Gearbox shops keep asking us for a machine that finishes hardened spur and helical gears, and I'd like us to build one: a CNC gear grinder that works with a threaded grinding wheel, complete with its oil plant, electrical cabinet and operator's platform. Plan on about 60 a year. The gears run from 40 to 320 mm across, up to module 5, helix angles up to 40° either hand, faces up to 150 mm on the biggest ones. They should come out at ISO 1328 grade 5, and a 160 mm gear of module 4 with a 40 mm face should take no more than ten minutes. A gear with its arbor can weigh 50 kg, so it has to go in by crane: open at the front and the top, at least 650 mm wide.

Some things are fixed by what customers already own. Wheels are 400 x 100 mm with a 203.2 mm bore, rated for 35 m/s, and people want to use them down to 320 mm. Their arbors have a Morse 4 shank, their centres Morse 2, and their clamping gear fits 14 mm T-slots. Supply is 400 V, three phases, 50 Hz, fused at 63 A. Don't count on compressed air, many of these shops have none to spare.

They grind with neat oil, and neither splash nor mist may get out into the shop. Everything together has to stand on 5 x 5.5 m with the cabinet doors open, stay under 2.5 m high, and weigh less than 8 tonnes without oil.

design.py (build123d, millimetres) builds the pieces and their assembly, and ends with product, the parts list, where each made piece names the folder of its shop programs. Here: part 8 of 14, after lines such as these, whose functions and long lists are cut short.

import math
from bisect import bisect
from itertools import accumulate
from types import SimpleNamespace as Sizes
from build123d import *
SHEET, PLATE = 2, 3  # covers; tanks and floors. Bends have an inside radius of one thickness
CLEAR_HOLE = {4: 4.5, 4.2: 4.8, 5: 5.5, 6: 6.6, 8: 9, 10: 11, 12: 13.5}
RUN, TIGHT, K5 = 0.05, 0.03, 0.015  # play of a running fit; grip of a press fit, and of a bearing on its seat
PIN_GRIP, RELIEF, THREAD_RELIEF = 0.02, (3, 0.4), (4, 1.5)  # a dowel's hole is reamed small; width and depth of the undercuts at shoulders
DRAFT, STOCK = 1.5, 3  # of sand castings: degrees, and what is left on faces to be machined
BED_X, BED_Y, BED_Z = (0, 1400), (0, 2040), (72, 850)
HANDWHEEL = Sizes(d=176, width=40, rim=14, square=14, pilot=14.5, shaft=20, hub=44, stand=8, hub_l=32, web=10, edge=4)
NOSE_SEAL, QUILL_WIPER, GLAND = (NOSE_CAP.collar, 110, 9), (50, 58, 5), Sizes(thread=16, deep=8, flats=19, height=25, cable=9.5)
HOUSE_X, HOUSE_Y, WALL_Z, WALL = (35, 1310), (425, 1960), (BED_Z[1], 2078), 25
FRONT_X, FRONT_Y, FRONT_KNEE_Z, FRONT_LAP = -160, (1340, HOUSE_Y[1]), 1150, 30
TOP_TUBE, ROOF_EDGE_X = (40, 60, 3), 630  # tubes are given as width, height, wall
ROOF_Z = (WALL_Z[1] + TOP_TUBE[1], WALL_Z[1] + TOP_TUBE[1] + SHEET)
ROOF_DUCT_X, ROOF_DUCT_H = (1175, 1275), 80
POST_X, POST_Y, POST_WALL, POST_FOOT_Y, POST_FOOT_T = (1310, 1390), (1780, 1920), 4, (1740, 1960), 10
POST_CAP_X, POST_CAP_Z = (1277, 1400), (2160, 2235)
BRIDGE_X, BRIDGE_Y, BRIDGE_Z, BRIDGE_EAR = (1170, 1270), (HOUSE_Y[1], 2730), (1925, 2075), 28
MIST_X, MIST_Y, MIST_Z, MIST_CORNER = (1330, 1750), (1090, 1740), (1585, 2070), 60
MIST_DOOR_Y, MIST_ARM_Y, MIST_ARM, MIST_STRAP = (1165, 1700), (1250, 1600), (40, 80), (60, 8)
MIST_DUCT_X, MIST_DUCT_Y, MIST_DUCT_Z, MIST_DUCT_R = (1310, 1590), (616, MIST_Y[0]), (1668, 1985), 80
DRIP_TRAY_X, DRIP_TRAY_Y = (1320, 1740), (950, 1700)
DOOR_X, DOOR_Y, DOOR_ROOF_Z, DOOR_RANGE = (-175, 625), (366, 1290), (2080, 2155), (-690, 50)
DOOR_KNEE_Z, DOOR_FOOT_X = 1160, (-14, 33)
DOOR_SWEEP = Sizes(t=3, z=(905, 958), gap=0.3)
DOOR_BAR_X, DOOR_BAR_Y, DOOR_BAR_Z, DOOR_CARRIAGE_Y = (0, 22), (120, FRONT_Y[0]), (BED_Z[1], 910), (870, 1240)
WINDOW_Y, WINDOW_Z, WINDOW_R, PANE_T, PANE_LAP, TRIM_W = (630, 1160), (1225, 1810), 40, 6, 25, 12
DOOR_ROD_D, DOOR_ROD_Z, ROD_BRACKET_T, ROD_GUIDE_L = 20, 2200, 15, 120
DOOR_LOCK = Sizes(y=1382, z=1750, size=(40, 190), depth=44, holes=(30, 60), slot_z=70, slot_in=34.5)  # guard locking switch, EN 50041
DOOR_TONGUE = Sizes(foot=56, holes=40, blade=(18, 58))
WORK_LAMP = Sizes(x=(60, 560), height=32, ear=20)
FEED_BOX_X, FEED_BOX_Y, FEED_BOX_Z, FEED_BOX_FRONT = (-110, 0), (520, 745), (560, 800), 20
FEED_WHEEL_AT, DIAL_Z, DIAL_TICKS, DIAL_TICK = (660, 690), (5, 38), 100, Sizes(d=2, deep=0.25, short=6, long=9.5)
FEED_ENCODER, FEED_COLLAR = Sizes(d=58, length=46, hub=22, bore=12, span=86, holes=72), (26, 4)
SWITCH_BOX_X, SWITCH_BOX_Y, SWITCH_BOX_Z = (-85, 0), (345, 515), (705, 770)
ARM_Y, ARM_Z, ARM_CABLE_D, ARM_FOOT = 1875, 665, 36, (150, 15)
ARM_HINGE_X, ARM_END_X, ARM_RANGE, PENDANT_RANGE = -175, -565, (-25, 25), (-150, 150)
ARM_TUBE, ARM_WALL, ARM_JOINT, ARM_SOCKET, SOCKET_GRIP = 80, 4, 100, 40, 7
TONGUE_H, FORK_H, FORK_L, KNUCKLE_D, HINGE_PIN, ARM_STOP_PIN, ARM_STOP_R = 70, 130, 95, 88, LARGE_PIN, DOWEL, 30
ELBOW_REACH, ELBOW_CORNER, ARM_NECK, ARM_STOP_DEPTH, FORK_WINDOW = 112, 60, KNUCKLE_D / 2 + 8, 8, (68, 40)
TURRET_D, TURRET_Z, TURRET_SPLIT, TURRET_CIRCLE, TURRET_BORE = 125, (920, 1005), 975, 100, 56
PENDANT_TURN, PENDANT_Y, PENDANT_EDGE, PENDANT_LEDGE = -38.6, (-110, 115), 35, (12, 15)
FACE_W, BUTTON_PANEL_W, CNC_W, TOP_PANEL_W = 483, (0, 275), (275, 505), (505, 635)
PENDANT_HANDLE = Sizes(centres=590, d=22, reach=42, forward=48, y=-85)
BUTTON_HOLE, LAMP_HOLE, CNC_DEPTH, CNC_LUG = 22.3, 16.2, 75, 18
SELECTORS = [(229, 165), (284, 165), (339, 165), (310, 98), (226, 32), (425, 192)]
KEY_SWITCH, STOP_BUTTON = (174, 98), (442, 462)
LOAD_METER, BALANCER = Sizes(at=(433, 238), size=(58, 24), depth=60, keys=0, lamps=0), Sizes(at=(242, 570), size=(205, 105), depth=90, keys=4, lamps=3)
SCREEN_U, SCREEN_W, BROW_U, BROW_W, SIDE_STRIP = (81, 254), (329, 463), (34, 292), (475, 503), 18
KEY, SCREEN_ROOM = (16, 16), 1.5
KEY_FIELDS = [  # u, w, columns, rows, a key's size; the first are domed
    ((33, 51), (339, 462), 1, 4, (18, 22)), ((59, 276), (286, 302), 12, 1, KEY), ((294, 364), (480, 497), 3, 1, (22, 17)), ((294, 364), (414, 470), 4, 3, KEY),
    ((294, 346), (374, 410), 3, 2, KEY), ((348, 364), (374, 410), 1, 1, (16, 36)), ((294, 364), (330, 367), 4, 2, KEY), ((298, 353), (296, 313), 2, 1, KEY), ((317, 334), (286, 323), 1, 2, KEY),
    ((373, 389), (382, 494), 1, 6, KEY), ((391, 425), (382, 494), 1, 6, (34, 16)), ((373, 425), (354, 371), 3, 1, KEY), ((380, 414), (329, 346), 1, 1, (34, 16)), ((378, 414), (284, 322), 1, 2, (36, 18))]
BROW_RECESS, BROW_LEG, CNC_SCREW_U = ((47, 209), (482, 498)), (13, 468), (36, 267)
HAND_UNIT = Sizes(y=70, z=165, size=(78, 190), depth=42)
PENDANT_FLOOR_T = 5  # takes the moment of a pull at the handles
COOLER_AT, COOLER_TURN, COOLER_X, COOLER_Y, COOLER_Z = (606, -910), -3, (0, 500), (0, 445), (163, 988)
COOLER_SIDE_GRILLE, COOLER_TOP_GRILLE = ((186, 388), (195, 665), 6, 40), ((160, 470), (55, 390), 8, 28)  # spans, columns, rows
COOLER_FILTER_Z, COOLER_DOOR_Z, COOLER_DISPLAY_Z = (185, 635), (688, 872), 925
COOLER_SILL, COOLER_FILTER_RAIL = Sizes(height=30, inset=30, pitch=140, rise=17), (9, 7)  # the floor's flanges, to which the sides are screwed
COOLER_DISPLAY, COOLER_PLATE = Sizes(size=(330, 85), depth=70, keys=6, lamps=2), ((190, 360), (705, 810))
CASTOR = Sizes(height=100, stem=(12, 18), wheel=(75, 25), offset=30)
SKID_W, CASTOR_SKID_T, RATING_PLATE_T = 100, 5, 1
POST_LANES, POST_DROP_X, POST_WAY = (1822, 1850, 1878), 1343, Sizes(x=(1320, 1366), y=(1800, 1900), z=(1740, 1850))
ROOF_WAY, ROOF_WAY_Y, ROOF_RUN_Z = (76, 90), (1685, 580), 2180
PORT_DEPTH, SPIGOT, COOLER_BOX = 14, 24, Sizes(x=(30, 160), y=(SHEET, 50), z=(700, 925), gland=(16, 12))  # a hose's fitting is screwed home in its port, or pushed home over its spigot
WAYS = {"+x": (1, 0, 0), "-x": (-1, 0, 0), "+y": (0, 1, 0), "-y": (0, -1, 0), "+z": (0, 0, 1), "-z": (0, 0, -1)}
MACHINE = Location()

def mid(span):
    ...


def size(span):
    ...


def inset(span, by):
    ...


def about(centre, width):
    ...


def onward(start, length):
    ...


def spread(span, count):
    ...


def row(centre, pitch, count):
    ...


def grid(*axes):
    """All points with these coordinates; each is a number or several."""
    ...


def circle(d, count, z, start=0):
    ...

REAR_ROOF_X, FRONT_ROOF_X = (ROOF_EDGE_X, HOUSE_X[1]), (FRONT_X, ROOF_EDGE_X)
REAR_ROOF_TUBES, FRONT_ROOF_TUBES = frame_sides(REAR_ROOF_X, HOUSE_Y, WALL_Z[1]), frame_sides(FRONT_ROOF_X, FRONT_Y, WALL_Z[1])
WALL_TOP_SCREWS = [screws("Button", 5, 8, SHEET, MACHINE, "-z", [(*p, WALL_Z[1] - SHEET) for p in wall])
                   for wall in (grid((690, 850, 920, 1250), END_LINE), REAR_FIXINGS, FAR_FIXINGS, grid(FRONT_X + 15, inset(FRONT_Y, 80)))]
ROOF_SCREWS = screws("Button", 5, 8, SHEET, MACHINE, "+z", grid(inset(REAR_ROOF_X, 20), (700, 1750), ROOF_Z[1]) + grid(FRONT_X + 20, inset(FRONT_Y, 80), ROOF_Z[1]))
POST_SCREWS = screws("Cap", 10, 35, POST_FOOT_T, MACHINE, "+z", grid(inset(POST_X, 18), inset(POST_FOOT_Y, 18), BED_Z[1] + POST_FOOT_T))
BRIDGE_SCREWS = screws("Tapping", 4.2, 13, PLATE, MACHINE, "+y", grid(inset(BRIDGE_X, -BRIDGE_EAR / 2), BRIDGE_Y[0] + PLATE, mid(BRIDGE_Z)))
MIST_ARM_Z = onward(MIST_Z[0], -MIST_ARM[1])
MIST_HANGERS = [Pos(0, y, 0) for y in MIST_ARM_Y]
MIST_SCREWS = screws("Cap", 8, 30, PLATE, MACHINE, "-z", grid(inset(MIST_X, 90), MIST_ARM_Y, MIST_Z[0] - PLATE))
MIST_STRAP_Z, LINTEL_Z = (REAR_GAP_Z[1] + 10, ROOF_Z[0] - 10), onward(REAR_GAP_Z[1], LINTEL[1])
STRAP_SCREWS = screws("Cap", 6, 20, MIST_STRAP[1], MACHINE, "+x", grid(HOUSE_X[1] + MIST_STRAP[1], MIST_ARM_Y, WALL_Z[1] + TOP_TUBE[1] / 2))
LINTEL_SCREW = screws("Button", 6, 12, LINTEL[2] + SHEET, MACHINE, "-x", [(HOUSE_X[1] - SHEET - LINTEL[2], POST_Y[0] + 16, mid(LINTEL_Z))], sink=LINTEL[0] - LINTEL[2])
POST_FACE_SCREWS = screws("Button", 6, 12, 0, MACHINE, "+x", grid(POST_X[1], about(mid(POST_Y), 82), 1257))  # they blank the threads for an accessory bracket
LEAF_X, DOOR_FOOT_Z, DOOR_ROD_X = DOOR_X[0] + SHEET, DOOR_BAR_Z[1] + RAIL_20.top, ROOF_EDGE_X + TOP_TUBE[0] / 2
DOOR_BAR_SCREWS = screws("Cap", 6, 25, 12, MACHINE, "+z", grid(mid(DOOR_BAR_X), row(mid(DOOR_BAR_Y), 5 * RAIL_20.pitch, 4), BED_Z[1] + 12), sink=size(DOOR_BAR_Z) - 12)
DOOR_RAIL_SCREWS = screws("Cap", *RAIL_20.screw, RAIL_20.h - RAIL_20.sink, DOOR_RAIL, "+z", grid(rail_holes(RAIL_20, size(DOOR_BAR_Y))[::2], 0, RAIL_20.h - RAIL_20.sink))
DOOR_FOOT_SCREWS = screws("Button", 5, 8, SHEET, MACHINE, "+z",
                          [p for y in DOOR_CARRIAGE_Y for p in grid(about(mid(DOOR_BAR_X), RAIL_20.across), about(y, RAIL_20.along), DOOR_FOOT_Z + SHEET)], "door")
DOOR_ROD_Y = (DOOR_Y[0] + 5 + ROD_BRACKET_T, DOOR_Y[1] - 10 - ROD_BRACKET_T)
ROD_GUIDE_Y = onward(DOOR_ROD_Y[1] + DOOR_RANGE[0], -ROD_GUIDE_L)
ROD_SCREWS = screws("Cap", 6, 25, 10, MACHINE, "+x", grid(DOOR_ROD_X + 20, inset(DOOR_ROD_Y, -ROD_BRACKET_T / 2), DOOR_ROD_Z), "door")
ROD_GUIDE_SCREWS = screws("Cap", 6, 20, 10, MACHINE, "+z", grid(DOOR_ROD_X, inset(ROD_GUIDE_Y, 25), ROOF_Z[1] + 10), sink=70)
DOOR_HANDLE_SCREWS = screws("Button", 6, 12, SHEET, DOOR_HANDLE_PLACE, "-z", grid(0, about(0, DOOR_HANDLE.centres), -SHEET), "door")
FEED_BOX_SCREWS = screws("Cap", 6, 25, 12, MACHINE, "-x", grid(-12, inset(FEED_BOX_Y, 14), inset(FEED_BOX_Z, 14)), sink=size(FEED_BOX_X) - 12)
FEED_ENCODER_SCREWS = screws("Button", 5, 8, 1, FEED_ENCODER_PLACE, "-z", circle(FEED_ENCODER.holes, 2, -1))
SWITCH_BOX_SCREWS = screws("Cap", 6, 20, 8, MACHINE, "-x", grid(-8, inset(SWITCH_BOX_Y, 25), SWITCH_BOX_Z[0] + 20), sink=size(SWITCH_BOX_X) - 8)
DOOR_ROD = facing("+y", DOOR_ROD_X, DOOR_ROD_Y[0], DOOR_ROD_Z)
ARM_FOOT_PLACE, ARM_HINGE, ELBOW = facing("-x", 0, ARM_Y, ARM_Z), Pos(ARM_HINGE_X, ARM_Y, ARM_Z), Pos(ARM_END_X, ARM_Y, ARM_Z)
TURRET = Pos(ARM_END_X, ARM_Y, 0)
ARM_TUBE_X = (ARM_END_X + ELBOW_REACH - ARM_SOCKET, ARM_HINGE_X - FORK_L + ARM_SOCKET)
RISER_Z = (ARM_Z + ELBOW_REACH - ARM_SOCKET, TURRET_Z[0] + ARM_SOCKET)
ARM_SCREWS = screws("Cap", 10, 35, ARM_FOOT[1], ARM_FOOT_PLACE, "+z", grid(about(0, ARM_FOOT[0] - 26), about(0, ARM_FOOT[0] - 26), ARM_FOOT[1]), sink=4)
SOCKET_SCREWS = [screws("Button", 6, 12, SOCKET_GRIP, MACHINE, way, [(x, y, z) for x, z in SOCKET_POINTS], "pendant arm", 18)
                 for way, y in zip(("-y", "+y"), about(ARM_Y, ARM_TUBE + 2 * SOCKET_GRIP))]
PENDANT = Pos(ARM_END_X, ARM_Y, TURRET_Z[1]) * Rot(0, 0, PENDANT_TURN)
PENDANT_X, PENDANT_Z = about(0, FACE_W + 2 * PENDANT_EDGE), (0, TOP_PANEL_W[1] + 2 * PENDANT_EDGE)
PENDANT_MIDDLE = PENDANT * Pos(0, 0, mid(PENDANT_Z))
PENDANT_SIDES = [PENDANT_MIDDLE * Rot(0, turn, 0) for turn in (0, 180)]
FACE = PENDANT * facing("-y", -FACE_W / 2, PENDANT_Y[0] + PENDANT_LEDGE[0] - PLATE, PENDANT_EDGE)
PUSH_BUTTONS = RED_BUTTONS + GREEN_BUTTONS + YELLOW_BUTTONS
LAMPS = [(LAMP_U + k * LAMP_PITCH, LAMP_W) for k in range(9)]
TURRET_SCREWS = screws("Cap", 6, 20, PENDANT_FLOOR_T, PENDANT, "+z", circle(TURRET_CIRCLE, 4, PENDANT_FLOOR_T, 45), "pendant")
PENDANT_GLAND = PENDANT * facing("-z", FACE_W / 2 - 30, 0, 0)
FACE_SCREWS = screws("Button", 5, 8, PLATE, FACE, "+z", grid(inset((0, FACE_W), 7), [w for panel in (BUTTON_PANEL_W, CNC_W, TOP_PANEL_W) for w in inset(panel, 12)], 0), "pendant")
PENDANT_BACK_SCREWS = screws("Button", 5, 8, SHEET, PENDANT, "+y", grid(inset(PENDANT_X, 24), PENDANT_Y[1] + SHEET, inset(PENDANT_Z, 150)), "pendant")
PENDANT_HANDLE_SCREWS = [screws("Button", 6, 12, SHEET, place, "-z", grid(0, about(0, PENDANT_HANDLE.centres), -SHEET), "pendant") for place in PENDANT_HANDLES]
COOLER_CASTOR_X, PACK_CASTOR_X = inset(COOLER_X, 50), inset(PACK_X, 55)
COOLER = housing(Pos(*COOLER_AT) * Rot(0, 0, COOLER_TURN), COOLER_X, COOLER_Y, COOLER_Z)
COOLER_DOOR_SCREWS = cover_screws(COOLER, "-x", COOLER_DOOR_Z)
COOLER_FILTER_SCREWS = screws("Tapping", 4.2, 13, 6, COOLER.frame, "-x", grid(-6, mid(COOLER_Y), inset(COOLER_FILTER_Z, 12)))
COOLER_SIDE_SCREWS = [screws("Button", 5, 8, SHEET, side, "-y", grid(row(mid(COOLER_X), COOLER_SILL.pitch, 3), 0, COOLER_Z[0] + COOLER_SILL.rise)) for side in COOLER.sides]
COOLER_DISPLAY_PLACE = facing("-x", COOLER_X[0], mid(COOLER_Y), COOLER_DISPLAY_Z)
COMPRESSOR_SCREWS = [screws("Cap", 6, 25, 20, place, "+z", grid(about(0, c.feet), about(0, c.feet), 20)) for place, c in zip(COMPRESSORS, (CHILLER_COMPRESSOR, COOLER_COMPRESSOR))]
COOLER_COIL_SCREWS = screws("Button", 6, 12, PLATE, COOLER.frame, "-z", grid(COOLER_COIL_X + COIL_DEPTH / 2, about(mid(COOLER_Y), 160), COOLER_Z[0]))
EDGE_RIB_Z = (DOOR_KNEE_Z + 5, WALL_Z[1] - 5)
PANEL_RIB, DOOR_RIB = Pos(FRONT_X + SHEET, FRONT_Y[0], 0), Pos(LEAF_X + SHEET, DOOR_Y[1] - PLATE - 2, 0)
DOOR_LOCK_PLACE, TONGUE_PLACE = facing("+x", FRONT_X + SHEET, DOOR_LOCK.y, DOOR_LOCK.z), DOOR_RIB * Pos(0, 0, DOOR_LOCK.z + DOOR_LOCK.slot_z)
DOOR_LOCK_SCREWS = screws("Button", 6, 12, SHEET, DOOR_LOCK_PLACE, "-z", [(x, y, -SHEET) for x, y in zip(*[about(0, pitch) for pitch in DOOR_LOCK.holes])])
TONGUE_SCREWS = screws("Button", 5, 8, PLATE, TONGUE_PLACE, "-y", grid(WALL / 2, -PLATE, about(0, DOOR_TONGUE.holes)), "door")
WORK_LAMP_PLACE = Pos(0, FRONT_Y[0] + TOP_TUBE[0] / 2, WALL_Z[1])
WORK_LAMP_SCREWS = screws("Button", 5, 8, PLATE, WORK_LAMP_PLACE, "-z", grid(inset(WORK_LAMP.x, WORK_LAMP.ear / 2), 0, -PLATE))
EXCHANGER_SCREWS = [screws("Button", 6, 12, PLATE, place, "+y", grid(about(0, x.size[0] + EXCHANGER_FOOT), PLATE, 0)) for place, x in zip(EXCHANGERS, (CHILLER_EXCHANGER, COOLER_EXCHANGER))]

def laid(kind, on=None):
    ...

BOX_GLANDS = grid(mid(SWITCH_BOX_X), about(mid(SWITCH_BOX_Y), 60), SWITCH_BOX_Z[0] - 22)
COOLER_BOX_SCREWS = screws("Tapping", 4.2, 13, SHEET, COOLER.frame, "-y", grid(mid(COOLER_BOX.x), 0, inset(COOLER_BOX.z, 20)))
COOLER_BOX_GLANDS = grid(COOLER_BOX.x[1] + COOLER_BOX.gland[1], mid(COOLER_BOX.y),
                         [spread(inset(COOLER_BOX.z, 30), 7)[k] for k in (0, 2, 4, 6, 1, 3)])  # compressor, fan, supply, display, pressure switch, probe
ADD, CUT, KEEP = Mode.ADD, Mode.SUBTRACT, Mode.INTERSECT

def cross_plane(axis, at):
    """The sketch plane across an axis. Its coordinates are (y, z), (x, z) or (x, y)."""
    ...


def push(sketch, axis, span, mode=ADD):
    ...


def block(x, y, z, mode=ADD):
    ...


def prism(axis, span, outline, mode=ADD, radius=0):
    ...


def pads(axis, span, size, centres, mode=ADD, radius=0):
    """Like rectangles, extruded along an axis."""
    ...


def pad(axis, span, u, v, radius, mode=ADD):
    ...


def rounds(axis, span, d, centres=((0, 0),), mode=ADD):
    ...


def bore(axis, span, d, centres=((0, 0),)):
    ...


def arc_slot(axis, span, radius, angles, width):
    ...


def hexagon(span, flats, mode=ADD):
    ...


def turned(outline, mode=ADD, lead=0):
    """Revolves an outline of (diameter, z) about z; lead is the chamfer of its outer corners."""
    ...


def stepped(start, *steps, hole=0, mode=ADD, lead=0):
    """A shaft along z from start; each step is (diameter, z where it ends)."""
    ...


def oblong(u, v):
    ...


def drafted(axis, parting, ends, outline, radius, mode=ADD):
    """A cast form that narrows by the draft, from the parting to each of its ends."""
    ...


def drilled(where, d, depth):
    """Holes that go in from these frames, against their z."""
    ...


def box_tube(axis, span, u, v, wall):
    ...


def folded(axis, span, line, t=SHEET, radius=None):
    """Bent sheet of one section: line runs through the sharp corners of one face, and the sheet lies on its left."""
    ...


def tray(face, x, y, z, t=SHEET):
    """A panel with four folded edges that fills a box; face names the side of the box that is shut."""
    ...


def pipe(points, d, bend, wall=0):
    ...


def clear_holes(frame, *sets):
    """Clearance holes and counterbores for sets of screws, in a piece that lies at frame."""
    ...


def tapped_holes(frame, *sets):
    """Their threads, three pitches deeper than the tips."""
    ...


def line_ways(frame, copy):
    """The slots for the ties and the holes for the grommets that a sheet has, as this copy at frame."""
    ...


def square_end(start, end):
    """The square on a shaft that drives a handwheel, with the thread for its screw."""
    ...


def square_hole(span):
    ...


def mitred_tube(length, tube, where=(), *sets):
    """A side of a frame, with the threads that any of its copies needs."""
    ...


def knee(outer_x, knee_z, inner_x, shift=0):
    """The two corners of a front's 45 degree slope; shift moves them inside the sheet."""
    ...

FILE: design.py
def make_edge_rib():  # stiffens the edges where the door meets the front panel, and is the keeper of the cabinet's last lock
    with BuildPart() as rib:
        block((0, WALL), (0, PLATE), EDGE_RIB_Z)
        tapped_holes(DOOR_RIB, TONGUE_SCREWS)
    return rib.part


def make_rear_roof_cross_tube():
    return mitred_tube(size(REAR_ROOF_X), TOP_TUBE, REAR_ROOF_TUBES[0], *WALL_TOP_SCREWS)


def make_rear_roof_side_tube():
    return mitred_tube(size(HOUSE_Y), TOP_TUBE, REAR_ROOF_TUBES[1], *WALL_TOP_SCREWS, ROOF_SCREWS, ROD_GUIDE_SCREWS, STRAP_SCREWS)


def make_front_roof_cross_tube():
    return mitred_tube(size(FRONT_ROOF_X), TOP_TUBE, FRONT_ROOF_TUBES[0], *WALL_TOP_SCREWS, WORK_LAMP_SCREWS)


def make_front_roof_side_tube():
    return mitred_tube(size(FRONT_Y), TOP_TUBE, FRONT_ROOF_TUBES[1], *WALL_TOP_SCREWS, ROOF_SCREWS)


def make_roof():
    (x0, x1), (y0, y1) = inset((FRONT_X, HOUSE_X[1]), 4), inset(HOUSE_Y, 4)
    notch_x, notch_y = ROOF_EDGE_X + 4, FRONT_Y[0] + 4
    with BuildPart() as roof:
        prism("z", ROOF_Z, [(notch_x, y0), (x1, y0), (x1, y1), (x0, y1), (x0, notch_y), (notch_x, notch_y)], radius=4)
        pads("z", ROOF_Z, ROOF_WAY, grid(mid(ROOF_DUCT_X) - 8, ROOF_WAY_Y), CUT, 10)  # cables to and from the duct
        clear_holes(MACHINE, ROOF_SCREWS)
        bore("z", ROOF_Z, CLEAR_HOLE[6], grid(DOOR_ROD_X, inset(ROD_GUIDE_Y, 25)))
    return roof.part


def make_roof_duct():
    with BuildPart() as duct:
        tray("+z", ROOF_DUCT_X, (HOUSE_Y[0] + 4, POST_Y[0] - 4), onward(ROOF_Z[1], ROOF_DUCT_H))
    return duct.part


def make_post():
    with BuildPart() as post:
        box_tube("z", (BED_Z[1] + POST_FOOT_T, POST_CAP_Z[1] - SHEET), POST_X, POST_Y, POST_WALL)
        pad("x", onward(POST_X[0], POST_WALL), POST_WAY.y, POST_WAY.z, 12, CUT)  # cables go down it into the bed
        tapped_holes(MACHINE, LINTEL_SCREW, POST_FACE_SCREWS)
    return post.part


def make_post_foot():
    with BuildPart() as foot:
        pad("z", onward(BED_Z[1], POST_FOOT_T), POST_X, POST_FOOT_Y, 6)
        clear_holes(MACHINE, POST_SCREWS)
        pad("z", onward(BED_Z[1], POST_FOOT_T), POST_WAY.x, POST_WAY.y, 12, CUT)
    return foot.part


def make_post_cap():
    with BuildPart() as cap:
        tray("+z", POST_CAP_X, inset(POST_Y, -5), POST_CAP_Z)
    return cap.part


def make_cable_bridge():  # from the machine to the cabinet
    with BuildPart() as duct:
        box_tube("y", (BRIDGE_Y[0] + PLATE, BRIDGE_Y[1]), BRIDGE_X, BRIDGE_Z, PLATE)
        for mark in laid("tie", "Cable bridge-1"):
            drilled([mark.place * Pos(0, y) for y in about(0, 16)], CLEAR_HOLE[6], PLATE)
    return duct.part


def make_bridge_flange():
    span = onward(BRIDGE_Y[0], PLATE)
    with BuildPart() as flange:
        pad("y", span, inset(BRIDGE_X, -BRIDGE_EAR), BRIDGE_Z, 5)
        pad("y", span, inset(BRIDGE_X, 8), inset(BRIDGE_Z, 12), 10, CUT)
        clear_holes(MACHINE, BRIDGE_SCREWS)
    return flange.part


def make_bridge_seal():  # keeps the work room's oil mist out of the bridge and the cabinet
    x, z, (inside, outside) = inset(BRIDGE_X, 8), inset(BRIDGE_Z, 12), (HOUSE_Y[1] - SHEET, HOUSE_Y[1] + PLATE)
    with BuildPart() as seal:
        for span, rim in ((onward(inside, -5), 5), ((inside, outside), 0), (onward(outside, 4), 1)):
            pad("y", span, inset(x, -rim), inset(z, -rim), 10 + rim)
        for mark in laid("gland", "Bridge seal-1"):
            drilled([mark.place * Pos(0, 0, 10)], math.ceil(2 * mark.d) / 2, 20)
    return seal.part


def make_mist_duct_wall():
    with BuildPart() as wall:
        folded("z", inset(MIST_DUCT_Z, SHEET), [(MIST_DUCT_X[0], MIST_DUCT_Y[0]), (MIST_DUCT_X[1], MIST_DUCT_Y[0]), (MIST_DUCT_X[1], MIST_DUCT_Y[1])], radius=MIST_DUCT_R)
    return wall.part


def make_mist_duct_lid():
    with BuildPart() as lid:
        block(MIST_DUCT_X, MIST_DUCT_Y, (0, SHEET))
        fillet(lid.edges().filter_by(Axis.Z).group_by(Axis.X)[-1].sort_by(Axis.Y)[0], MIST_DUCT_R + SHEET)
    return lid.part


def make_mist_strap():  # hangs from the roof frame and leans on the lintel
    with BuildPart() as strap:
        block(onward(HOUSE_X[1], MIST_STRAP[1]), about(0, MIST_STRAP[0]), MIST_STRAP_Z)
        clear_holes(MIST_HANGERS[0], STRAP_SCREWS)
    return strap.part


def make_mist_arm():
    (web, lip), (low, high) = about(0, MIST_ARM[0]), MIST_ARM_Z
    with BuildPart() as arm:
        folded("x", (HOUSE_X[1] + MIST_STRAP[1], MIST_X[1] - MIST_CORNER), [(lip, high), (web, high), (web, low), (lip, low)], PLATE)
        clear_holes(MIST_HANGERS[0], MIST_SCREWS)
    return arm.part


def make_drip_tray():
    height = onward(MIST_ARM_Z[0] - SHEET, 20)
    with BuildPart() as pan:
        tray("-z", DRIP_TRAY_X, DRIP_TRAY_Y, height)
        pads("z", height, (16, MIST_ARM[0] + 2), grid(DRIP_TRAY_X[0], MIST_ARM_Y), CUT)
    return pan.part


def make_mist_collector():
    face, middle = MIST_X[1], mid(MIST_Z)
    with BuildPart() as case:
        block((MIST_X[0], face - MIST_CORNER), MIST_Y, MIST_Z)
        with BuildSketch(cross_plane("x", face - MIST_CORNER)):  # the door is dished
            with Locations((mid(MIST_Y), middle)):
                Rectangle(size(MIST_Y), size(MIST_Z))
        extrude(amount=MIST_CORNER, taper=42)
        pad("x", onward(face, 2), MIST_DOOR_Y, inset(MIST_Z, MIST_CORNER + 3), 3)
        for y, d, high in ((1480, 66, 14), (1390, 30, 16), (1195, 24, 6)):  # switch, lamp, lock
            rounds("x", onward(face, high), d, [(y, middle)])
        pad("x", onward(face, 32), about(1480, 14), about(middle, 60), 5)
        rounds("z", onward(MIST_Z[0] + 50, 50), 14, [(face - MIST_CORNER, MIST_Y[0] - 4)])  # hinges
        rounds("z", onward(MIST_Z[1] - 50, -50), 14, [(face - MIST_CORNER, MIST_Y[0] - 4)])
        block((MIST_X[0] + 15, face - MIST_CORNER), inset(MIST_Y, 15), inset(MIST_Z, 25), CUT)
        rounds("z", onward(MIST_Z[0], 40), 24, [tuple(seat.position)[:2] for seat in MIST_SCREWS.seats])
        bore("y", MIST_Y, 200, [(mid(MIST_DUCT_X) + 20, middle)])  # inlet and outlet
        tapped_holes(MACHINE, MIST_SCREWS)
    return case.part


# ======== Sliding door ========
def make_door_bar():
    with BuildPart() as bar:
        block(DOOR_BAR_X, DOOR_BAR_Y, DOOR_BAR_Z)
        clear_holes(MACHINE, DOOR_BAR_SCREWS)
        tapped_holes(MACHINE, DOOR_RAIL_SCREWS)
    return bar.part


def make_door_leaf():
    with BuildPart() as leaf:
        folded("y", DOOR_Y, [(LEAF_X, DOOR_ROOF_Z[0] + 30), *knee(LEAF_X, DOOR_KNEE_Z, DOOR_FOOT_X[0]), (DOOR_FOOT_X[0], DOOR_FOOT_Z), (DOOR_FOOT_X[1], DOOR_FOOT_Z)])
        pad("x", onward(LEAF_X, SHEET), WINDOW_Y, WINDOW_Z, WINDOW_R, CUT)
        clear_holes(MACHINE, DOOR_FOOT_SCREWS, DOOR_HANDLE_SCREWS)
    return leaf.part


def make_door_roof():  # opens the top for a crane
    with BuildPart() as roof:
        tray("+z", DOOR_X, DOOR_Y, DOOR_ROOF_Z)
    return roof.part


def make_door_end():
    top, foot, inner = DOOR_ROOF_Z[0], DOOR_FOOT_Z + SHEET, DOOR_FOOT_X[1]
    with BuildPart() as end:
        prism("y", onward(DOOR_Y[0], SHEET), [(inner, top), (LEAF_X + SHEET, top), *knee(LEAF_X, DOOR_KNEE_Z, DOOR_FOOT_X[0], SHEET), (DOOR_FOOT_X[0] + SHEET, foot), (inner, foot)], radius=3)
    return end.part


def make_door_sweep():  # shuts the gap between the door's foot and the bar
    s, outside = DOOR_SWEEP, DOOR_FOOT_X[0] - DOOR_SWEEP.t
    with BuildPart() as sweep:
        block((outside, DOOR_FOOT_X[0]), DOOR_Y, s.z)
        block((outside, DOOR_BAR_X[0] - s.gap), DOOR_Y, onward(s.z[0], s.t))
    return sweep.part


def make_window_pane():
    with BuildPart() as pane:
        pad("x", onward(LEAF_X + SHEET, PANE_T), inset(WINDOW_Y, -PANE_LAP), inset(WINDOW_Z, -PANE_LAP), WINDOW_R + PANE_LAP)
    return pane.part


def make_window_trim():
    with BuildPart() as trim:
        pad("x", onward(LEAF_X, -4), inset(WINDOW_Y, -TRIM_W), inset(WINDOW_Z, -TRIM_W), WINDOW_R + TRIM_W)
        pad("x", onward(LEAF_X, -4), WINDOW_Y, WINDOW_Z, WINDOW_R, CUT)
        fillet(trim.edges().group_by(Axis.X)[0], 3)
    return trim.part


def make_bow_handle(h):
    low, high = about(0, h.centres)
    with BuildPart() as handle:
        pipe([(0, low, 0), (0, low, h.reach), (0, high, h.reach), (0, high, 0)], h.d, h.d)
        bore("z", (0, 13), 6, grid(0, (low, high)))
    return handle.part


def make_rod_bracket():
    low, rod = DOOR_ROOF_Z[1], DOOR_ROD_X
    with BuildPart() as bracket:
        prism("y", (0, ROD_BRACKET_T), [(rod - 95, low), (rod + 20, low), (rod + 20, DOOR_ROD_Z + 20), (rod - 60, DOOR_ROD_Z + 20)], radius=5)
        bore("y", (0, ROD_BRACKET_T), DOOR_ROD_D, [(rod, DOOR_ROD_Z)])
        bore("x", onward(rod, 20), CLEAR_HOLE[ROD_SCREWS.d], [(ROD_BRACKET_T / 2, DOOR_ROD_Z)])
    return bracket.part


def make_door_rod():
    with BuildPart() as rod:
        rounds("z", inset((0, size(DOOR_ROD_Y)), -ROD_BRACKET_T - 2), DOOR_ROD_D - RUN)
        chamfer(rod.edges().filter_by(GeomType.CIRCLE), 1)
        tapped_holes(DOOR_ROD, ROD_SCREWS)
    return rod.part


def make_rod_guide():  # also stops the open door
    with BuildPart() as guide:
        block(about(DOOR_ROD_X, 32), ROD_GUIDE_Y, (ROOF_Z[1], DOOR_ROD_Z + 20))
        bore("y", ROD_GUIDE_Y, DOOR_ROD_D + 0.2, [(DOOR_ROD_X, DOOR_ROD_Z)])
        clear_holes(MACHINE, ROD_GUIDE_SCREWS)
    return guide.part


def make_door_lock():
    s = DOOR_LOCK
    with BuildPart() as switch:
        pads("z", (0, s.depth), s.size, [(0, 0)], radius=4)
        block((-s.size[0] / 2, s.size[0] / 2 - 6), about(s.slot_z, DOOR_TONGUE.blade[0] + 2), about(s.slot_in, PLATE + 2), CUT)
        rounds("y", onward(-s.size[1] / 2, -14), 12, [(0, s.depth / 2)])  # plug M12
        tapped_holes(DOOR_LOCK_PLACE, DOOR_LOCK_SCREWS)
    return switch.part


def make_door_tongue():
    (width, length), back = DOOR_TONGUE.blade, FRONT_X - LEAF_X + DOOR_LOCK.slot_in + PLATE / 2
    with BuildPart() as tongue:
        block((PLATE, WALL), (-PLATE, 0), about(0, DOOR_TONGUE.foot))
        folded("z", about(0, width), [(WALL, -PLATE), (back, -PLATE), (back, length)], PLATE)
        pad("x", onward(back, -PLATE), onward(length - 6, -8), about(0, width - 8), 1, CUT)  # the bolt's eye
        clear_holes(TONGUE_PLACE, TONGUE_SCREWS)
    return tongue.part


def make_work_lamp():
    across = about(0, TOP_TUBE[0] - 4)
    with BuildPart() as lamp:
        block(WORK_LAMP.x, across, (-PLATE, 0))
        block(inset(WORK_LAMP.x, WORK_LAMP.ear), across, (-WORK_LAMP.height, 0))
        fillet(lamp.edges().filter_by(Axis.X).group_by(Axis.Z)[0], 10)
        rounds("y", onward(across[1], 14), 12, [(WORK_LAMP.x[1] - 2 * WORK_LAMP.ear, -12)])  # plug M12
        clear_holes(WORK_LAMP_PLACE, WORK_LAMP_SCREWS)
    return lamp.part


# ======== Hand infeed ========
def feed_box_casting():
    with BuildPart() as casting:
        drafted("x", STOCK, [FEED_BOX_X[0] - STOCK], oblong(inset(FEED_BOX_Y, -1.5), inset(FEED_BOX_Z, -1.5)), 14)
        chamfer(casting.edges().group_by(Axis.X)[0], 5)
        drafted("x", STOCK, [FEED_BOX_X[0] + FEED_BOX_FRONT + 2], oblong(inset(FEED_BOX_Y, 10), inset(FEED_BOX_Z, 10)), 54, CUT)
        fillet(casting.faces().filter_by(Axis.X).sort_by(Axis.X)[1].edges(), 6)
    return casting.part


def make_feed_box():
    with BuildPart() as box:
        add(feed_box_casting())
        block(FEED_BOX_X, BED_Y, BED_Z, KEEP)
        bore("x", (FEED_BOX_X[0] + FEED_BOX_FRONT, 0), FEED_ENCODER.span + 8, [FEED_WHEEL_AT])  # seat of the encoder
        bore("x", FEED_BOX_X, HANDWHEEL.shaft, [FEED_WHEEL_AT])
        bore("x", onward(FEED_BOX_X[0] + FEED_BOX_FRONT, -FEED_COLLAR[1]), FEED_COLLAR[0] + 2, [FEED_WHEEL_AT])
        bore("z", about(FEED_BOX_Z[0], 30), 12, [(mid(FEED_BOX_X), FEED_WHEEL_AT[0])])  # cable
        clear_holes(MACHINE, FEED_BOX_SCREWS)
        tapped_holes(MACHINE, FEED_ENCODER_SCREWS)
    return box.part


def make_feed_shaft():
    with BuildPart() as shaft:
        stepped(-FEED_BOX_FRONT - FEED_ENCODER.length, (FEED_ENCODER.bore, 0.3 - FEED_BOX_FRONT), (FEED_COLLAR[0], FEED_COLLAR[1] - FEED_BOX_FRONT), (HANDWHEEL.shaft - RUN, 0.3))
        square_end(0.3, DIAL_Z[1] + HANDWHEEL.hub_l)
    return shaft.part


def dial_ticks(length):
    """The centres of the round grooves of this length; every tenth is long."""
    count = DIAL_TICKS // 10 if length == DIAL_TICK.long else DIAL_TICKS
    return circle(HANDWHEEL.d + DIAL_TICK.d - 2 * DIAL_TICK.deep, count, DIAL_Z[0])

def make_feed_dial():  # one tick is 0.001 mm of infeed
    with BuildPart() as dial:
        stepped(0.3, (HANDWHEEL.hub, DIAL_Z[0]), (HANDWHEEL.d, DIAL_Z[1]))
        chamfer(dial.edges().group_by(Axis.Z)[-1], 2)
        square_hole((0, DIAL_Z[1]))
        for length in (DIAL_TICK.short, DIAL_TICK.long):
            bore("z", onward(DIAL_Z[0], length), DIAL_TICK.d, dial_ticks(length))
    return dial.part


def make_terminal_box():
    top = SWITCH_BOX_Z[1]
    with BuildPart() as box:
        pad("z", (SWITCH_BOX_Z[0], top - 8), SWITCH_BOX_X, SWITCH_BOX_Y, 6)
        pad("z", (top - 8, top), inset(SWITCH_BOX_X, 2), inset(SWITCH_BOX_Y, 2), 6)  # lid
        rounds("z", onward(top, 2), 8, grid(inset(SWITCH_BOX_X, 10), inset(SWITCH_BOX_Y, 10)))
        rounds("z", (BOX_GLANDS[0][2], SWITCH_BOX_Z[0]), 22, BOX_GLANDS)
        clear_holes(MACHINE, SWITCH_BOX_SCREWS)
    return box.part


# ======== Pendant and its arm ========
def arm_bracket_casting():
    reach, tongue = -ARM_HINGE_X, about(0, TONGUE_H + 2 * STOCK + 2)
    with BuildPart() as casting:
        rounds("z", tongue, KNUCKLE_D - 4)
        block((0, reach), about(0, KNUCKLE_D - 20), tongue)
        with BuildPart(mode=KEEP):
            drafted("y", 0, about(0, KNUCKLE_D), oblong((-KNUCKLE_D, KNUCKLE_D), tongue), 4)
        drafted("y", 0, about(0, KNUCKLE_D), oblong((ARM_NECK, reach), about(0, ARM_JOINT + 10)), 8)
        drafted("y", 0, about(0, ARM_FOOT[0]), oblong((reach - ARM_FOOT[1] - STOCK, reach + STOCK + 2), about(0, ARM_FOOT[0] + 2)), 4)
    return casting.part


def make_arm_bracket():
    reach = -ARM_HINGE_X
    with BuildPart() as bracket:
        add(arm_bracket_casting())
        pads("x", onward(reach, 20), (2 * ARM_FOOT[0],) * 2, [(0, 0)], CUT)
        for side in (-1, 1):
            block((-KNUCKLE_D, ARM_NECK + 2), about(0, 2 * KNUCKLE_D), onward(side * TONGUE_H / 2, side * TONGUE_H), CUT)
        bore("x", (-KNUCKLE_D, reach), ARM_CABLE_D)  # the cables run inside
        bore("z", about(0, TONGUE_H), HINGE_PIN[0] + RUN)
        arc_slot("z", onward(TONGUE_H / 2, -ARM_STOP_DEPTH), ARM_STOP_R, ARM_RANGE, ARM_STOP_PIN[0] + 0.1)
        clear_holes(ARM_HINGE, ARM_SCREWS)
    return bracket.part


def arm_socket(axis, span):
    pads(axis, span, (ARM_TUBE + 0.3, ARM_TUBE + 0.3), [(0, 0)], CUT, 2 * ARM_WALL + 0.15)


def arm_fork_casting():
    tall = about(0, FORK_H + 2)
    with BuildPart() as casting:
        pad("x", (-2 * FORK_L, 0), about(0, ARM_JOINT), tall, 10)
        chamfer(casting.edges().group_by(Axis.X)[-1], 9)
        rounds("z", tall, ARM_JOINT - 18)
        with BuildPart(mode=KEEP):
            drafted("y", 0, about(0, ARM_JOINT + 2), oblong((-FORK_L - STOCK - 1, KNUCKLE_D), inset(tall, 0.5)), 4)
    return casting.part


def make_arm_fork():
    tall = about(0, 2 * FORK_H)
    with BuildPart() as fork:
        add(arm_fork_casting())
        block(onward(-FORK_L, -20), tall, tall, CUT)
        block((-KNUCKLE_D / 2, KNUCKLE_D), tall, (-TONGUE_H / 2 - 0.2, TONGUE_H / 2), CUT)
        arm_socket("x", onward(-FORK_L, ARM_SOCKET))
        pads("x", (-FORK_L, 0), FORK_WINDOW, [(0, 0)], CUT, 15)
        bore("z", tall, HINGE_PIN[0] - PIN_GRIP)
        bore("z", (0, FORK_H), ARM_STOP_PIN[0] - PIN_GRIP, [(ARM_STOP_R, 0)])
        clear_holes(ARM_HINGE, *SOCKET_SCREWS)
    return fork.part


def make_arm_tube():
    with BuildPart() as tube:
        box_tube("x", ARM_TUBE_X, about(ARM_Y, ARM_TUBE), about(ARM_Z, ARM_TUBE), ARM_WALL)
        tapped_holes(MACHINE, *SOCKET_SCREWS)
    return tube.part


def elbow_outline(half, corner, reach):
    return [(reach, -half), (corner - half, -half), (-half, corner - half), (-half, reach), (half, reach), (half, half), (reach, half)]


def elbow_passage(reach, mode=ADD):  # cored
    drafted("y", 0, about(0, ARM_TUBE - 10), elbow_outline(ARM_TUBE / 2 - 5, ELBOW_CORNER - 15, reach), 5, mode)


def arm_elbow_casting():
    drafted("y", 0, about(0, ARM_JOINT), elbow_outline(ARM_JOINT / 2 + 1, ELBOW_CORNER, ELBOW_REACH + STOCK + 1), 5)


def make_arm_elbow():
    with BuildPart() as elbow:
        arm_elbow_casting()
        elbow_passage(2 * ELBOW_REACH, CUT)
        Box(*[2 * ELBOW_REACH] * 3, mode=KEEP)
        for axis in "xz":
            arm_socket(axis, onward(ELBOW_REACH, -ARM_SOCKET))
        clear_holes(ELBOW, *SOCKET_SCREWS)
    return elbow.part


def make_arm_riser():
    with BuildPart() as tube:
        box_tube("z", RISER_Z, about(0, ARM_TUBE), about(0, ARM_TUBE), ARM_WALL)
        tapped_holes(TURRET, *SOCKET_SCREWS)
    return tube.part


def make_swivel_coupling():
    with BuildPart() as base:
        rounds("z", (TURRET_Z[0], TURRET_SPLIT), TURRET_D)
        chamfer(base.edges().group_by(Axis.Z)[0], 5)
        arm_socket("z", onward(TURRET_Z[0], ARM_SOCKET))
        bore("z", TURRET_Z, 70.1)
        arc_slot("z", onward(TURRET_SPLIT, -8), 48, [a + PENDANT_TURN for a in PENDANT_RANGE], 8.1)
        clear_holes(TURRET, *SOCKET_SCREWS)
    return base.part


def make_swivel_coupling_top():
    split = TURRET_SPLIT - TURRET_Z[1]
    with BuildPart() as top:
        stepped(split - 14, (70, split), (TURRET_D - 6, -10), (TURRET_D + 10, 0), hole=TURRET_BORE)
        rounds("z", onward(split, -6), 8, [(48, 0)])
        tapped_holes(PENDANT, TURRET_SCREWS)
    return top.part


def make_pendant_side():
    (front, back), edge, (step, ledge) = PENDANT_Y, PENDANT_X[1], PENDANT_LEDGE
    rim = FACE_W / 2 + 2.5
    with BuildPart() as side:
        folded("z", about(0, TOP_PANEL_W[1]), [(FACE_W / 2 - ledge, front + step), (rim, front + step), (rim, front), (edge, front), (edge, back), (FACE_W / 2, back)])
        for place in PENDANT_SIDES:
            tapped_holes(place, FACE_SCREWS)
        tapped_holes(PENDANT_MIDDLE, PENDANT_BACK_SCREWS)
        clear_holes(PENDANT_MIDDLE, *PENDANT_HANDLE_SCREWS)
    return side.part


def make_pendant_top(t=SHEET):
    front, back = PENDANT_Y
    with BuildPart() as top:
        folded("x", about(0, FACE_W), [(front, PENDANT_EDGE), (front, 0), (back, 0), (back, PENDANT_EDGE)], t)
    return top.part


def make_pendant_floor():
    with BuildPart() as floor:
        add(make_pendant_top(PENDANT_FLOOR_T))
        bore("z", (0, PENDANT_FLOOR_T), TURRET_BORE)
        drilled([PENDANT.inverse() * PENDANT_GLAND], GLAND.thread, PENDANT_FLOOR_T)
        clear_holes(PENDANT, TURRET_SCREWS)
    return floor.part


def make_pendant_corner():
    with BuildPart() as corner:
        block((0, PENDANT_EDGE), PENDANT_Y, (0, PENDANT_EDGE))
        chamfer(corner.edges().filter_by(Axis.Y).sort_by_distance((0, 0, 0))[0], 8)
    return corner.part


def make_pendant_back():
    with BuildPart() as back:
        pad("y", onward(PENDANT_Y[1], SHEET), inset(PENDANT_X, 12), inset(PENDANT_Z, 12), 6)
        clear_holes(PENDANT, PENDANT_BACK_SCREWS)
    return back.part


def make_pendant_handle():
    h = PENDANT_HANDLE
    with BuildPart() as handle:
        rounds("y", about(0, h.centres), h.d, [(h.forward, h.reach)])
        for end in about(0, h.centres):
            rounds("y", about(end, 40), h.d + 6, [(h.forward, h.reach)])
            prism("y", about(end, 40), [(-16, 0), (20, 0), (h.forward + 8, h.reach - 9), (h.forward - 6, h.reach + 11), (-16, 14)])
        bore("z", (0, 13), 6, grid(0, about(0, h.centres)))
    return handle.part


def face_plate(w):
    pad("z", (-PLATE, 0), inset((0, FACE_W), 0.25), inset(w, 0.25), 1)
    clear_holes(FACE, FACE_SCREWS)


def instrument_cut_out(frame, unit):
    with Locations(frame):
        Box(unit.size[0] - 8, unit.size[1] - 8, 4 * PLATE, mode=CUT)


def make_instrument(unit, panel=PLATE):
    """A meter or controller that snaps into a panel; its keys lie under its window, and its lamps beside it."""
    width, height = unit.size
    window = (-0.4 * width, (0.14 if unit.lamps else 0.4) * width)
    with BuildPart() as case:
        pads("z", (0, 5), unit.size, [(0, 0)], radius=3)
        pads("z", (-unit.depth, 0), (width - 8.2, height - 8.2), [(0, 0)])
        prism("y", about(0, height / 3), [(side * (width / 2 - back), z) for side, back, z in ((1, 3.5, -panel), (1, 4.1, -panel - 6), (-1, 4.1, -panel - 6), (-1, 3.5, -panel))])
        pad("z", (1, 5), window, ((-0.17 if unit.keys else -0.3) * height, 0.36 * height), 1, CUT)
        if unit.keys:
            pads("z", (5, 7), (0.7 * size(window) / unit.keys, 0.14 * height), grid(row(mid(window), size(window) / unit.keys, unit.keys), -0.33 * height), radius=1)
        else:
            screw_heads(4, 5, grid(about(0, 0.9 * width), 0))
        if unit.lamps:
            pads("z", (5, 7), (0.22 * width, 0.4 * height / unit.lamps), grid(0.31 * width, row(0.08 * height, 0.6 * height / unit.lamps, unit.lamps)), radius=1)
    return case.part


def screw_heads(d, z, points):
    """The socket heads of a bought unit's own screws."""
    rounds("z", onward(z, d / 2), d, points)
    with BuildSketch(cross_plane("z", z + d / 4)) as sockets:
        with Locations(*points):
            RegularPolygon(d / 4, 6)
    push(sockets, "z", (z + d / 4, z + d / 2), CUT)


def make_button_panel():
    with BuildPart() as panel:
        face_plate(BUTTON_PANEL_W)
        bore("z", (-PLATE, 0), BUTTON_HOLE, [*PUSH_BUTTONS, *SELECTORS, KEY_SWITCH])
        bore("z", (-PLATE, 0), LAMP_HOLE, LAMPS)
        instrument_cut_out(Pos(*LOAD_METER.at), LOAD_METER)
    return panel.part


def make_top_panel():
    with BuildPart() as panel:
        face_plate(TOP_PANEL_W)
        instrument_cut_out(Pos(*BALANCER.at), BALANCER)
    return panel.part


def key_centres(u, w, columns, rows, key):
    along = lambda span, count, width: spread(inset(span, width / 2), count) if count > 1 else mid(span)
    return grid(along(u, columns, key[0]), along(w, rows, key[1]))


def make_cnc_unit():
    with BuildPart() as unit:
        face_plate(CNC_W)
        block((25, 420), inset(CNC_W, 6), (-CNC_DEPTH, -PLATE))
        pads("z", onward(-CNC_DEPTH, -CNC_LUG), (16, 30), [(FACE_W / 2, CNC_W[0] + 20)])  # strain relief
        pads("z", onward(-CNC_DEPTH, PLATE - CNC_LUG), (16, 24), [(FACE_W / 2, CNC_W[0] + 20)], CUT)
        prism("x", BROW_U, [(BROW_W[0], 0), (BROW_W[1], 0), (BROW_W[1] - 3, 9), (BROW_W[0] + 5, 9)])  # flap over the data port
        prism("x", onward(BROW_U[0], BROW_LEG[0]), [(BROW_LEG[1], 0), (mid(BROW_W), 0), (mid(BROW_W), 9), (BROW_LEG[1] + 3, 9)])
        pad("z", (6, 9), *BROW_RECESS, 1, CUT)
        bore("z", (0, 9), 7, grid(CNC_SCREW_U[1], CNC_W[1] - 4))
        screw_heads(5, 0, grid(CNC_SCREW_U, CNC_W[0] + 4) + grid(CNC_SCREW_U[1], CNC_W[1] - 4))
        pad("z", (0, 2), inset(SCREEN_U, -7), inset(SCREEN_W, -7), 6)
        pad("z", (-2, 2), inset(SCREEN_U, -SCREEN_ROOM), inset(SCREEN_W, -SCREEN_ROOM), 2, CUT)
        block((30, 426.5), inset(CNC_W, 7), (-PLATE - 1, -PLATE), CUT)
        for field in KEY_FIELDS:
            pads("z", (-PLATE, 0), field[-1], key_centres(*field), CUT)
        bore("z", (-PLATE, 0), BUTTON_HOLE, [STOP_BUTTON])
    return unit.part


def make_cnc_keys():
    with BuildPart() as keys:
        block((30, 426.5), inset(CNC_W, 7), (-PLATE - 1, -PLATE))
        for field in KEY_FIELDS:
            pads("z", (-PLATE, 1.5), [side - 0.4 for side in field[-1]], key_centres(*field), radius=2)
        rounds("z", (1.5, 3), 15, key_centres(*KEY_FIELDS[0]))
        fillet(keys.edges().group_by(Axis.Z)[-1], 1.2)
    return keys.part


def make_tile(width, height, span):
    with BuildPart() as tile:
        pads("z", span, (width, height), [(0, 0)], radius=2)
    return tile.part


def make_cnc_side_strip():  # hides the unit's screws
    with BuildPart() as strip:
        pads("z", (0, 4), (SIDE_STRIP - 1, size(CNC_W) - 1), [(0, 0)], radius=1)
        pads("z", (0, 2.8), (SIDE_STRIP - 4, size(CNC_W) - 4), [(0, 0)], CUT)
    return strip.part


def make_push_button():
    with BuildPart() as head:
        stepped(-14, (22, 0), (29.5, 11))
        chamfer(head.edges().group_by(Axis.Z)[-1], 1.5)
        turned([(0, 9.5), (23, 10.5), (23, 11), (0, 11)], CUT)  # the dished cap
    return head.part


def make_selector(grip):
    with BuildPart() as selector:
        stepped(-14, (22, 0), (29.5, 11), (22, 15))
        pads("z", (15, 15 + grip[2]), grip[:2], [(0, 0)], radius=0.4 * grip[0])
    return selector.part


def make_stop_button():
    with BuildPart() as button:
        stepped(-14, (22, 0), (29.5, 11), (20, 22), (40, 39))
        fillet(button.edges().group_by(Axis.Z)[-1], 8)
    return button.part


def make_contact_block():
    with BuildPart() as contacts:
        rounds("z", (-16, -PLATE), 29)
        pads("z", (-52, -16), (30, 40), [(0, 0)], radius=2)
        bore("z", (-16, 0), 22)
    return contacts.part


def make_pilot_lamp():
    with BuildPart() as lamp:
        stepped(-38, (13, -14), (16, 0), (19, 4), (14, 11))
        fillet(lamp.edges().group_by(Axis.Z)[-1], 4)
        prism("y", about(0, 4), [(8.6, -PLATE), (7.6, -PLATE - 8), (-7.6, -PLATE - 8), (-8.6, -PLATE)])  # its two barbs
    return lamp.part


def make_hand_unit():
    h = HAND_UNIT
    with BuildPart() as unit:
        pads("z", (0, h.depth), h.size, [(0, 0)], radius=16)
        fillet(unit.edges().group_by(Axis.Z)[-1], 8)
        rounds("z", onward(h.depth, 22), 60, [(0, -45)])  # pulse wheel
        rounds("z", onward(h.depth + 22, 14), 10, [(0, -65)])
        rounds("z", onward(h.depth, 16), 20, grid((-18, 18), 50))  # axis and step
        rounds("y", onward(-h.size[1] / 2, -35), 16, [(0, h.depth / 2)])
        rounds("y", onward(h.size[1] / 2, 28), 30, [(0, h.depth / 2)])  # stop button
    return unit.part


# ======== Sheet housings of the plant ========
def grille(axis, span, u, v, columns, rows, web=4):
    pitch = ((size(u) + web) / columns, (size(v) + web) / rows)
    with Locations(cross_plane(axis, mid(span))):
        with Locations(*grid(row(mid(u), pitch[0], columns), row(mid(v), pitch[1], rows))):
            Box(pitch[0] - web, pitch[1] - web, size(span), mode=CUT)


def housing_wall(h, face, *sets):
    x = {"-y": h.x, "-x": onward(h.x[0], WALL), "+x": onward(h.x[1], -WALL)}[face]
    tray(face, x, onward(h.y[0], WALL) if face == "-y" else inset(h.y, WALL), h.walls)
    tapped_holes(h.frame, h.lid_screws, *sets)


def housing_floor(h):
    pad("z", onward(h.z[0], PLATE), h.x, h.y, 4)


def housing_lid(h):
    pad("z", onward(h.z[1], -PLATE), h.x, h.y, 4)
    clear_holes(h.frame, h.lid_screws)


def housing_skin(h, face, out):
    return onward(h.x[1], out) if face == "+x" else onward(h.x[0], -out)


def housing_openings(h, face, *spans):
    for z in spans:
        pad("x", housing_skin(h, face, -SHEET), inset(h.y, WALL + 26), inset(z, 24), 8, CUT)


def housing_cover(h, face, z, fixing, t=SHEET):
    pad("x", housing_skin(h, face, t), inset(h.y, WALL + 3), z, 3)
    clear_holes(h.frame, fixing)


def skid(x, z, t=PLATE, castors=()):
    near, far = about(0, SKID_W)
    with BuildPart() as channel:
        folded("x", x, [(near, z[1]), (near, z[0]), (far, z[0]), (far, z[1])], t)
        if castors:
            bore("z", onward(z[0], t), CLEAR_HOLE[CASTOR.stem[0]], grid(castors, 0))
    return channel.part


def make_castor():
    c, axle = CASTOR, CASTOR.wheel[0] / 2
    under = c.height - 14
    with BuildPart() as castor:
        with BuildSketch(cross_plane("x", c.offset)) as tyre:
            Rectangle(c.wheel[1], axle - 3, align=(Align.CENTER, Align.MIN))
            fillet(tyre.vertices().group_by(Axis.Y)[0], 4)
        revolve(axis=Axis((c.offset, 0, axle), WAYS["+y"]))
        stepped(under - 3, (54, c.height - 5), (c.stem[0], c.height + c.stem[1]))
        hexagon(onward(c.height, -5), 24)
        for y in (onward(side * (c.wheel[1] / 2 + 1.5), side * 2.5) for side in (-1, 1)):
            prism("y", y, [(-22, under), (22, under), (c.offset + 11, axle - 9), (c.offset - 9, axle - 9)], radius=3)
        rounds("y", about(0, c.wheel[1] + 11), 8, [(c.offset, axle)])
    return castor.part


# ======== Oil cooler ========
def make_cooler_skid():
    return skid(COOLER_X, (CASTOR.height, COOLER_Z[0]), CASTOR_SKID_T, COOLER_CASTOR_X)


def make_cooler_floor():
    (near, far), (under, top) = inset(COOLER_Y, SHEET), onward(COOLER_Z[0], COOLER_SILL.height)
    with BuildPart() as floor:
        housing_floor(COOLER)
        for edge in COOLER_Y:
            block(inset(COOLER_X, COOLER_SILL.inset - PLATE), about(edge, 2 * (SHEET + 2 * PLATE)), (under, top), CUT)
        folded("x", inset(COOLER_X, COOLER_SILL.inset), [(near, top), (near, under), (far, under), (far, top)], PLATE)
        clear_holes(COOLER.frame, COOLER_COIL_SCREWS)
        tapped_holes(COOLER.frame, COMPRESSOR_SCREWS[1], EXCHANGER_SCREWS[1], *COOLER_SIDE_SCREWS)
    return floor.part


def make_cooler_side():
    (near, far), (foot, top) = COOLER_X, COOLER.walls
    with BuildPart() as side:
        folded("z", (foot, top - 2 * SHEET), [(near, WALL), (near, 0), (far, 0), (far, WALL)])
        folded("x", inset(COOLER_X, 2 * SHEET), [(WALL, top), (0, top), (0, foot)])
        grille("y", (0, SHEET), *COOLER_SIDE_GRILLE, 3)
        tapped_holes(COOLER.frame, COOLER.lid_screws)
        clear_holes(COOLER.frame, COOLER_BOX_SCREWS, COOLER_SIDE_SCREWS[0])
    return side.part


def make_cooler_front():
    with BuildPart() as front:
        housing_wall(COOLER, "-x", COOLER_DOOR_SCREWS, COOLER_FILTER_SCREWS)
        housing_openings(COOLER, "-x", COOLER_DOOR_Z, COOLER_FILTER_Z)
        instrument_cut_out(COOLER_DISPLAY_PLACE, COOLER_DISPLAY)
    return front.part


def make_cooler_back():
    with BuildPart() as back:
        housing_wall(COOLER, "+x")
        line_ways(COOLER.frame, "Cooler back-1")
    return back.part


def make_cooler_lid():
    with BuildPart() as lid:
        housing_lid(COOLER)
        grille("z", onward(COOLER_Z[1], -PLATE), *COOLER_TOP_GRILLE)
    return lid.part


def make_cooler_cover():
    with BuildPart() as cover:
        housing_cover(COOLER, "-x", COOLER_DOOR_Z, COOLER_DOOR_SCREWS)
    return cover.part


def make_cooler_box():  # only the heads of its screws show outside
    b = COOLER_BOX
    with BuildPart() as box:
        pad("y", (b.y[0], b.y[1] - 6), b.x, b.z, 6)
        pad("y", onward(b.y[1], -6), inset(b.x, 2), inset(b.z, 2), 6)  # lid
        rounds("x", onward(b.x[1], b.gland[1]), b.gland[0], [at[1:] for at in COOLER_BOX_GLANDS])
        tapped_holes(COOLER.frame, COOLER_BOX_SCREWS)
    return box.part


def make_rating_plate():
    with BuildPart() as plate:
        pad("x", onward(COOLER_X[0] - SHEET, -RATING_PLATE_T), *COOLER_PLATE, 3)
    return plate.part


def make_cooler_filter():
    with BuildPart() as mat:
        housing_cover(COOLER, "-x", COOLER_FILTER_Z, COOLER_FILTER_SCREWS, 6)
        block((-COOLER_FILTER_RAIL[0], 0), inset(COOLER_Y, WALL + 6), onward(COOLER_FILTER_Z[0], COOLER_FILTER_RAIL[1]))
    return mat.part


# ======== Grinding oil tank and centrifuge cabinet ========
def trough(x, y, z):
    folded("y", y, [(x[0], z[1]), (x[0], z[0]), (x[1], z[0]), (x[1], z[1])], PLATE)


def trough_end(x, z):
    with BuildPart() as end:
        block(inset(x, PLATE), (0, PLATE), (z[0] + PLATE, z[1]))
        fillet(end.edges().filter_by(Axis.Y).group_by(Axis.Z)[0], PLATE)
    return end.part
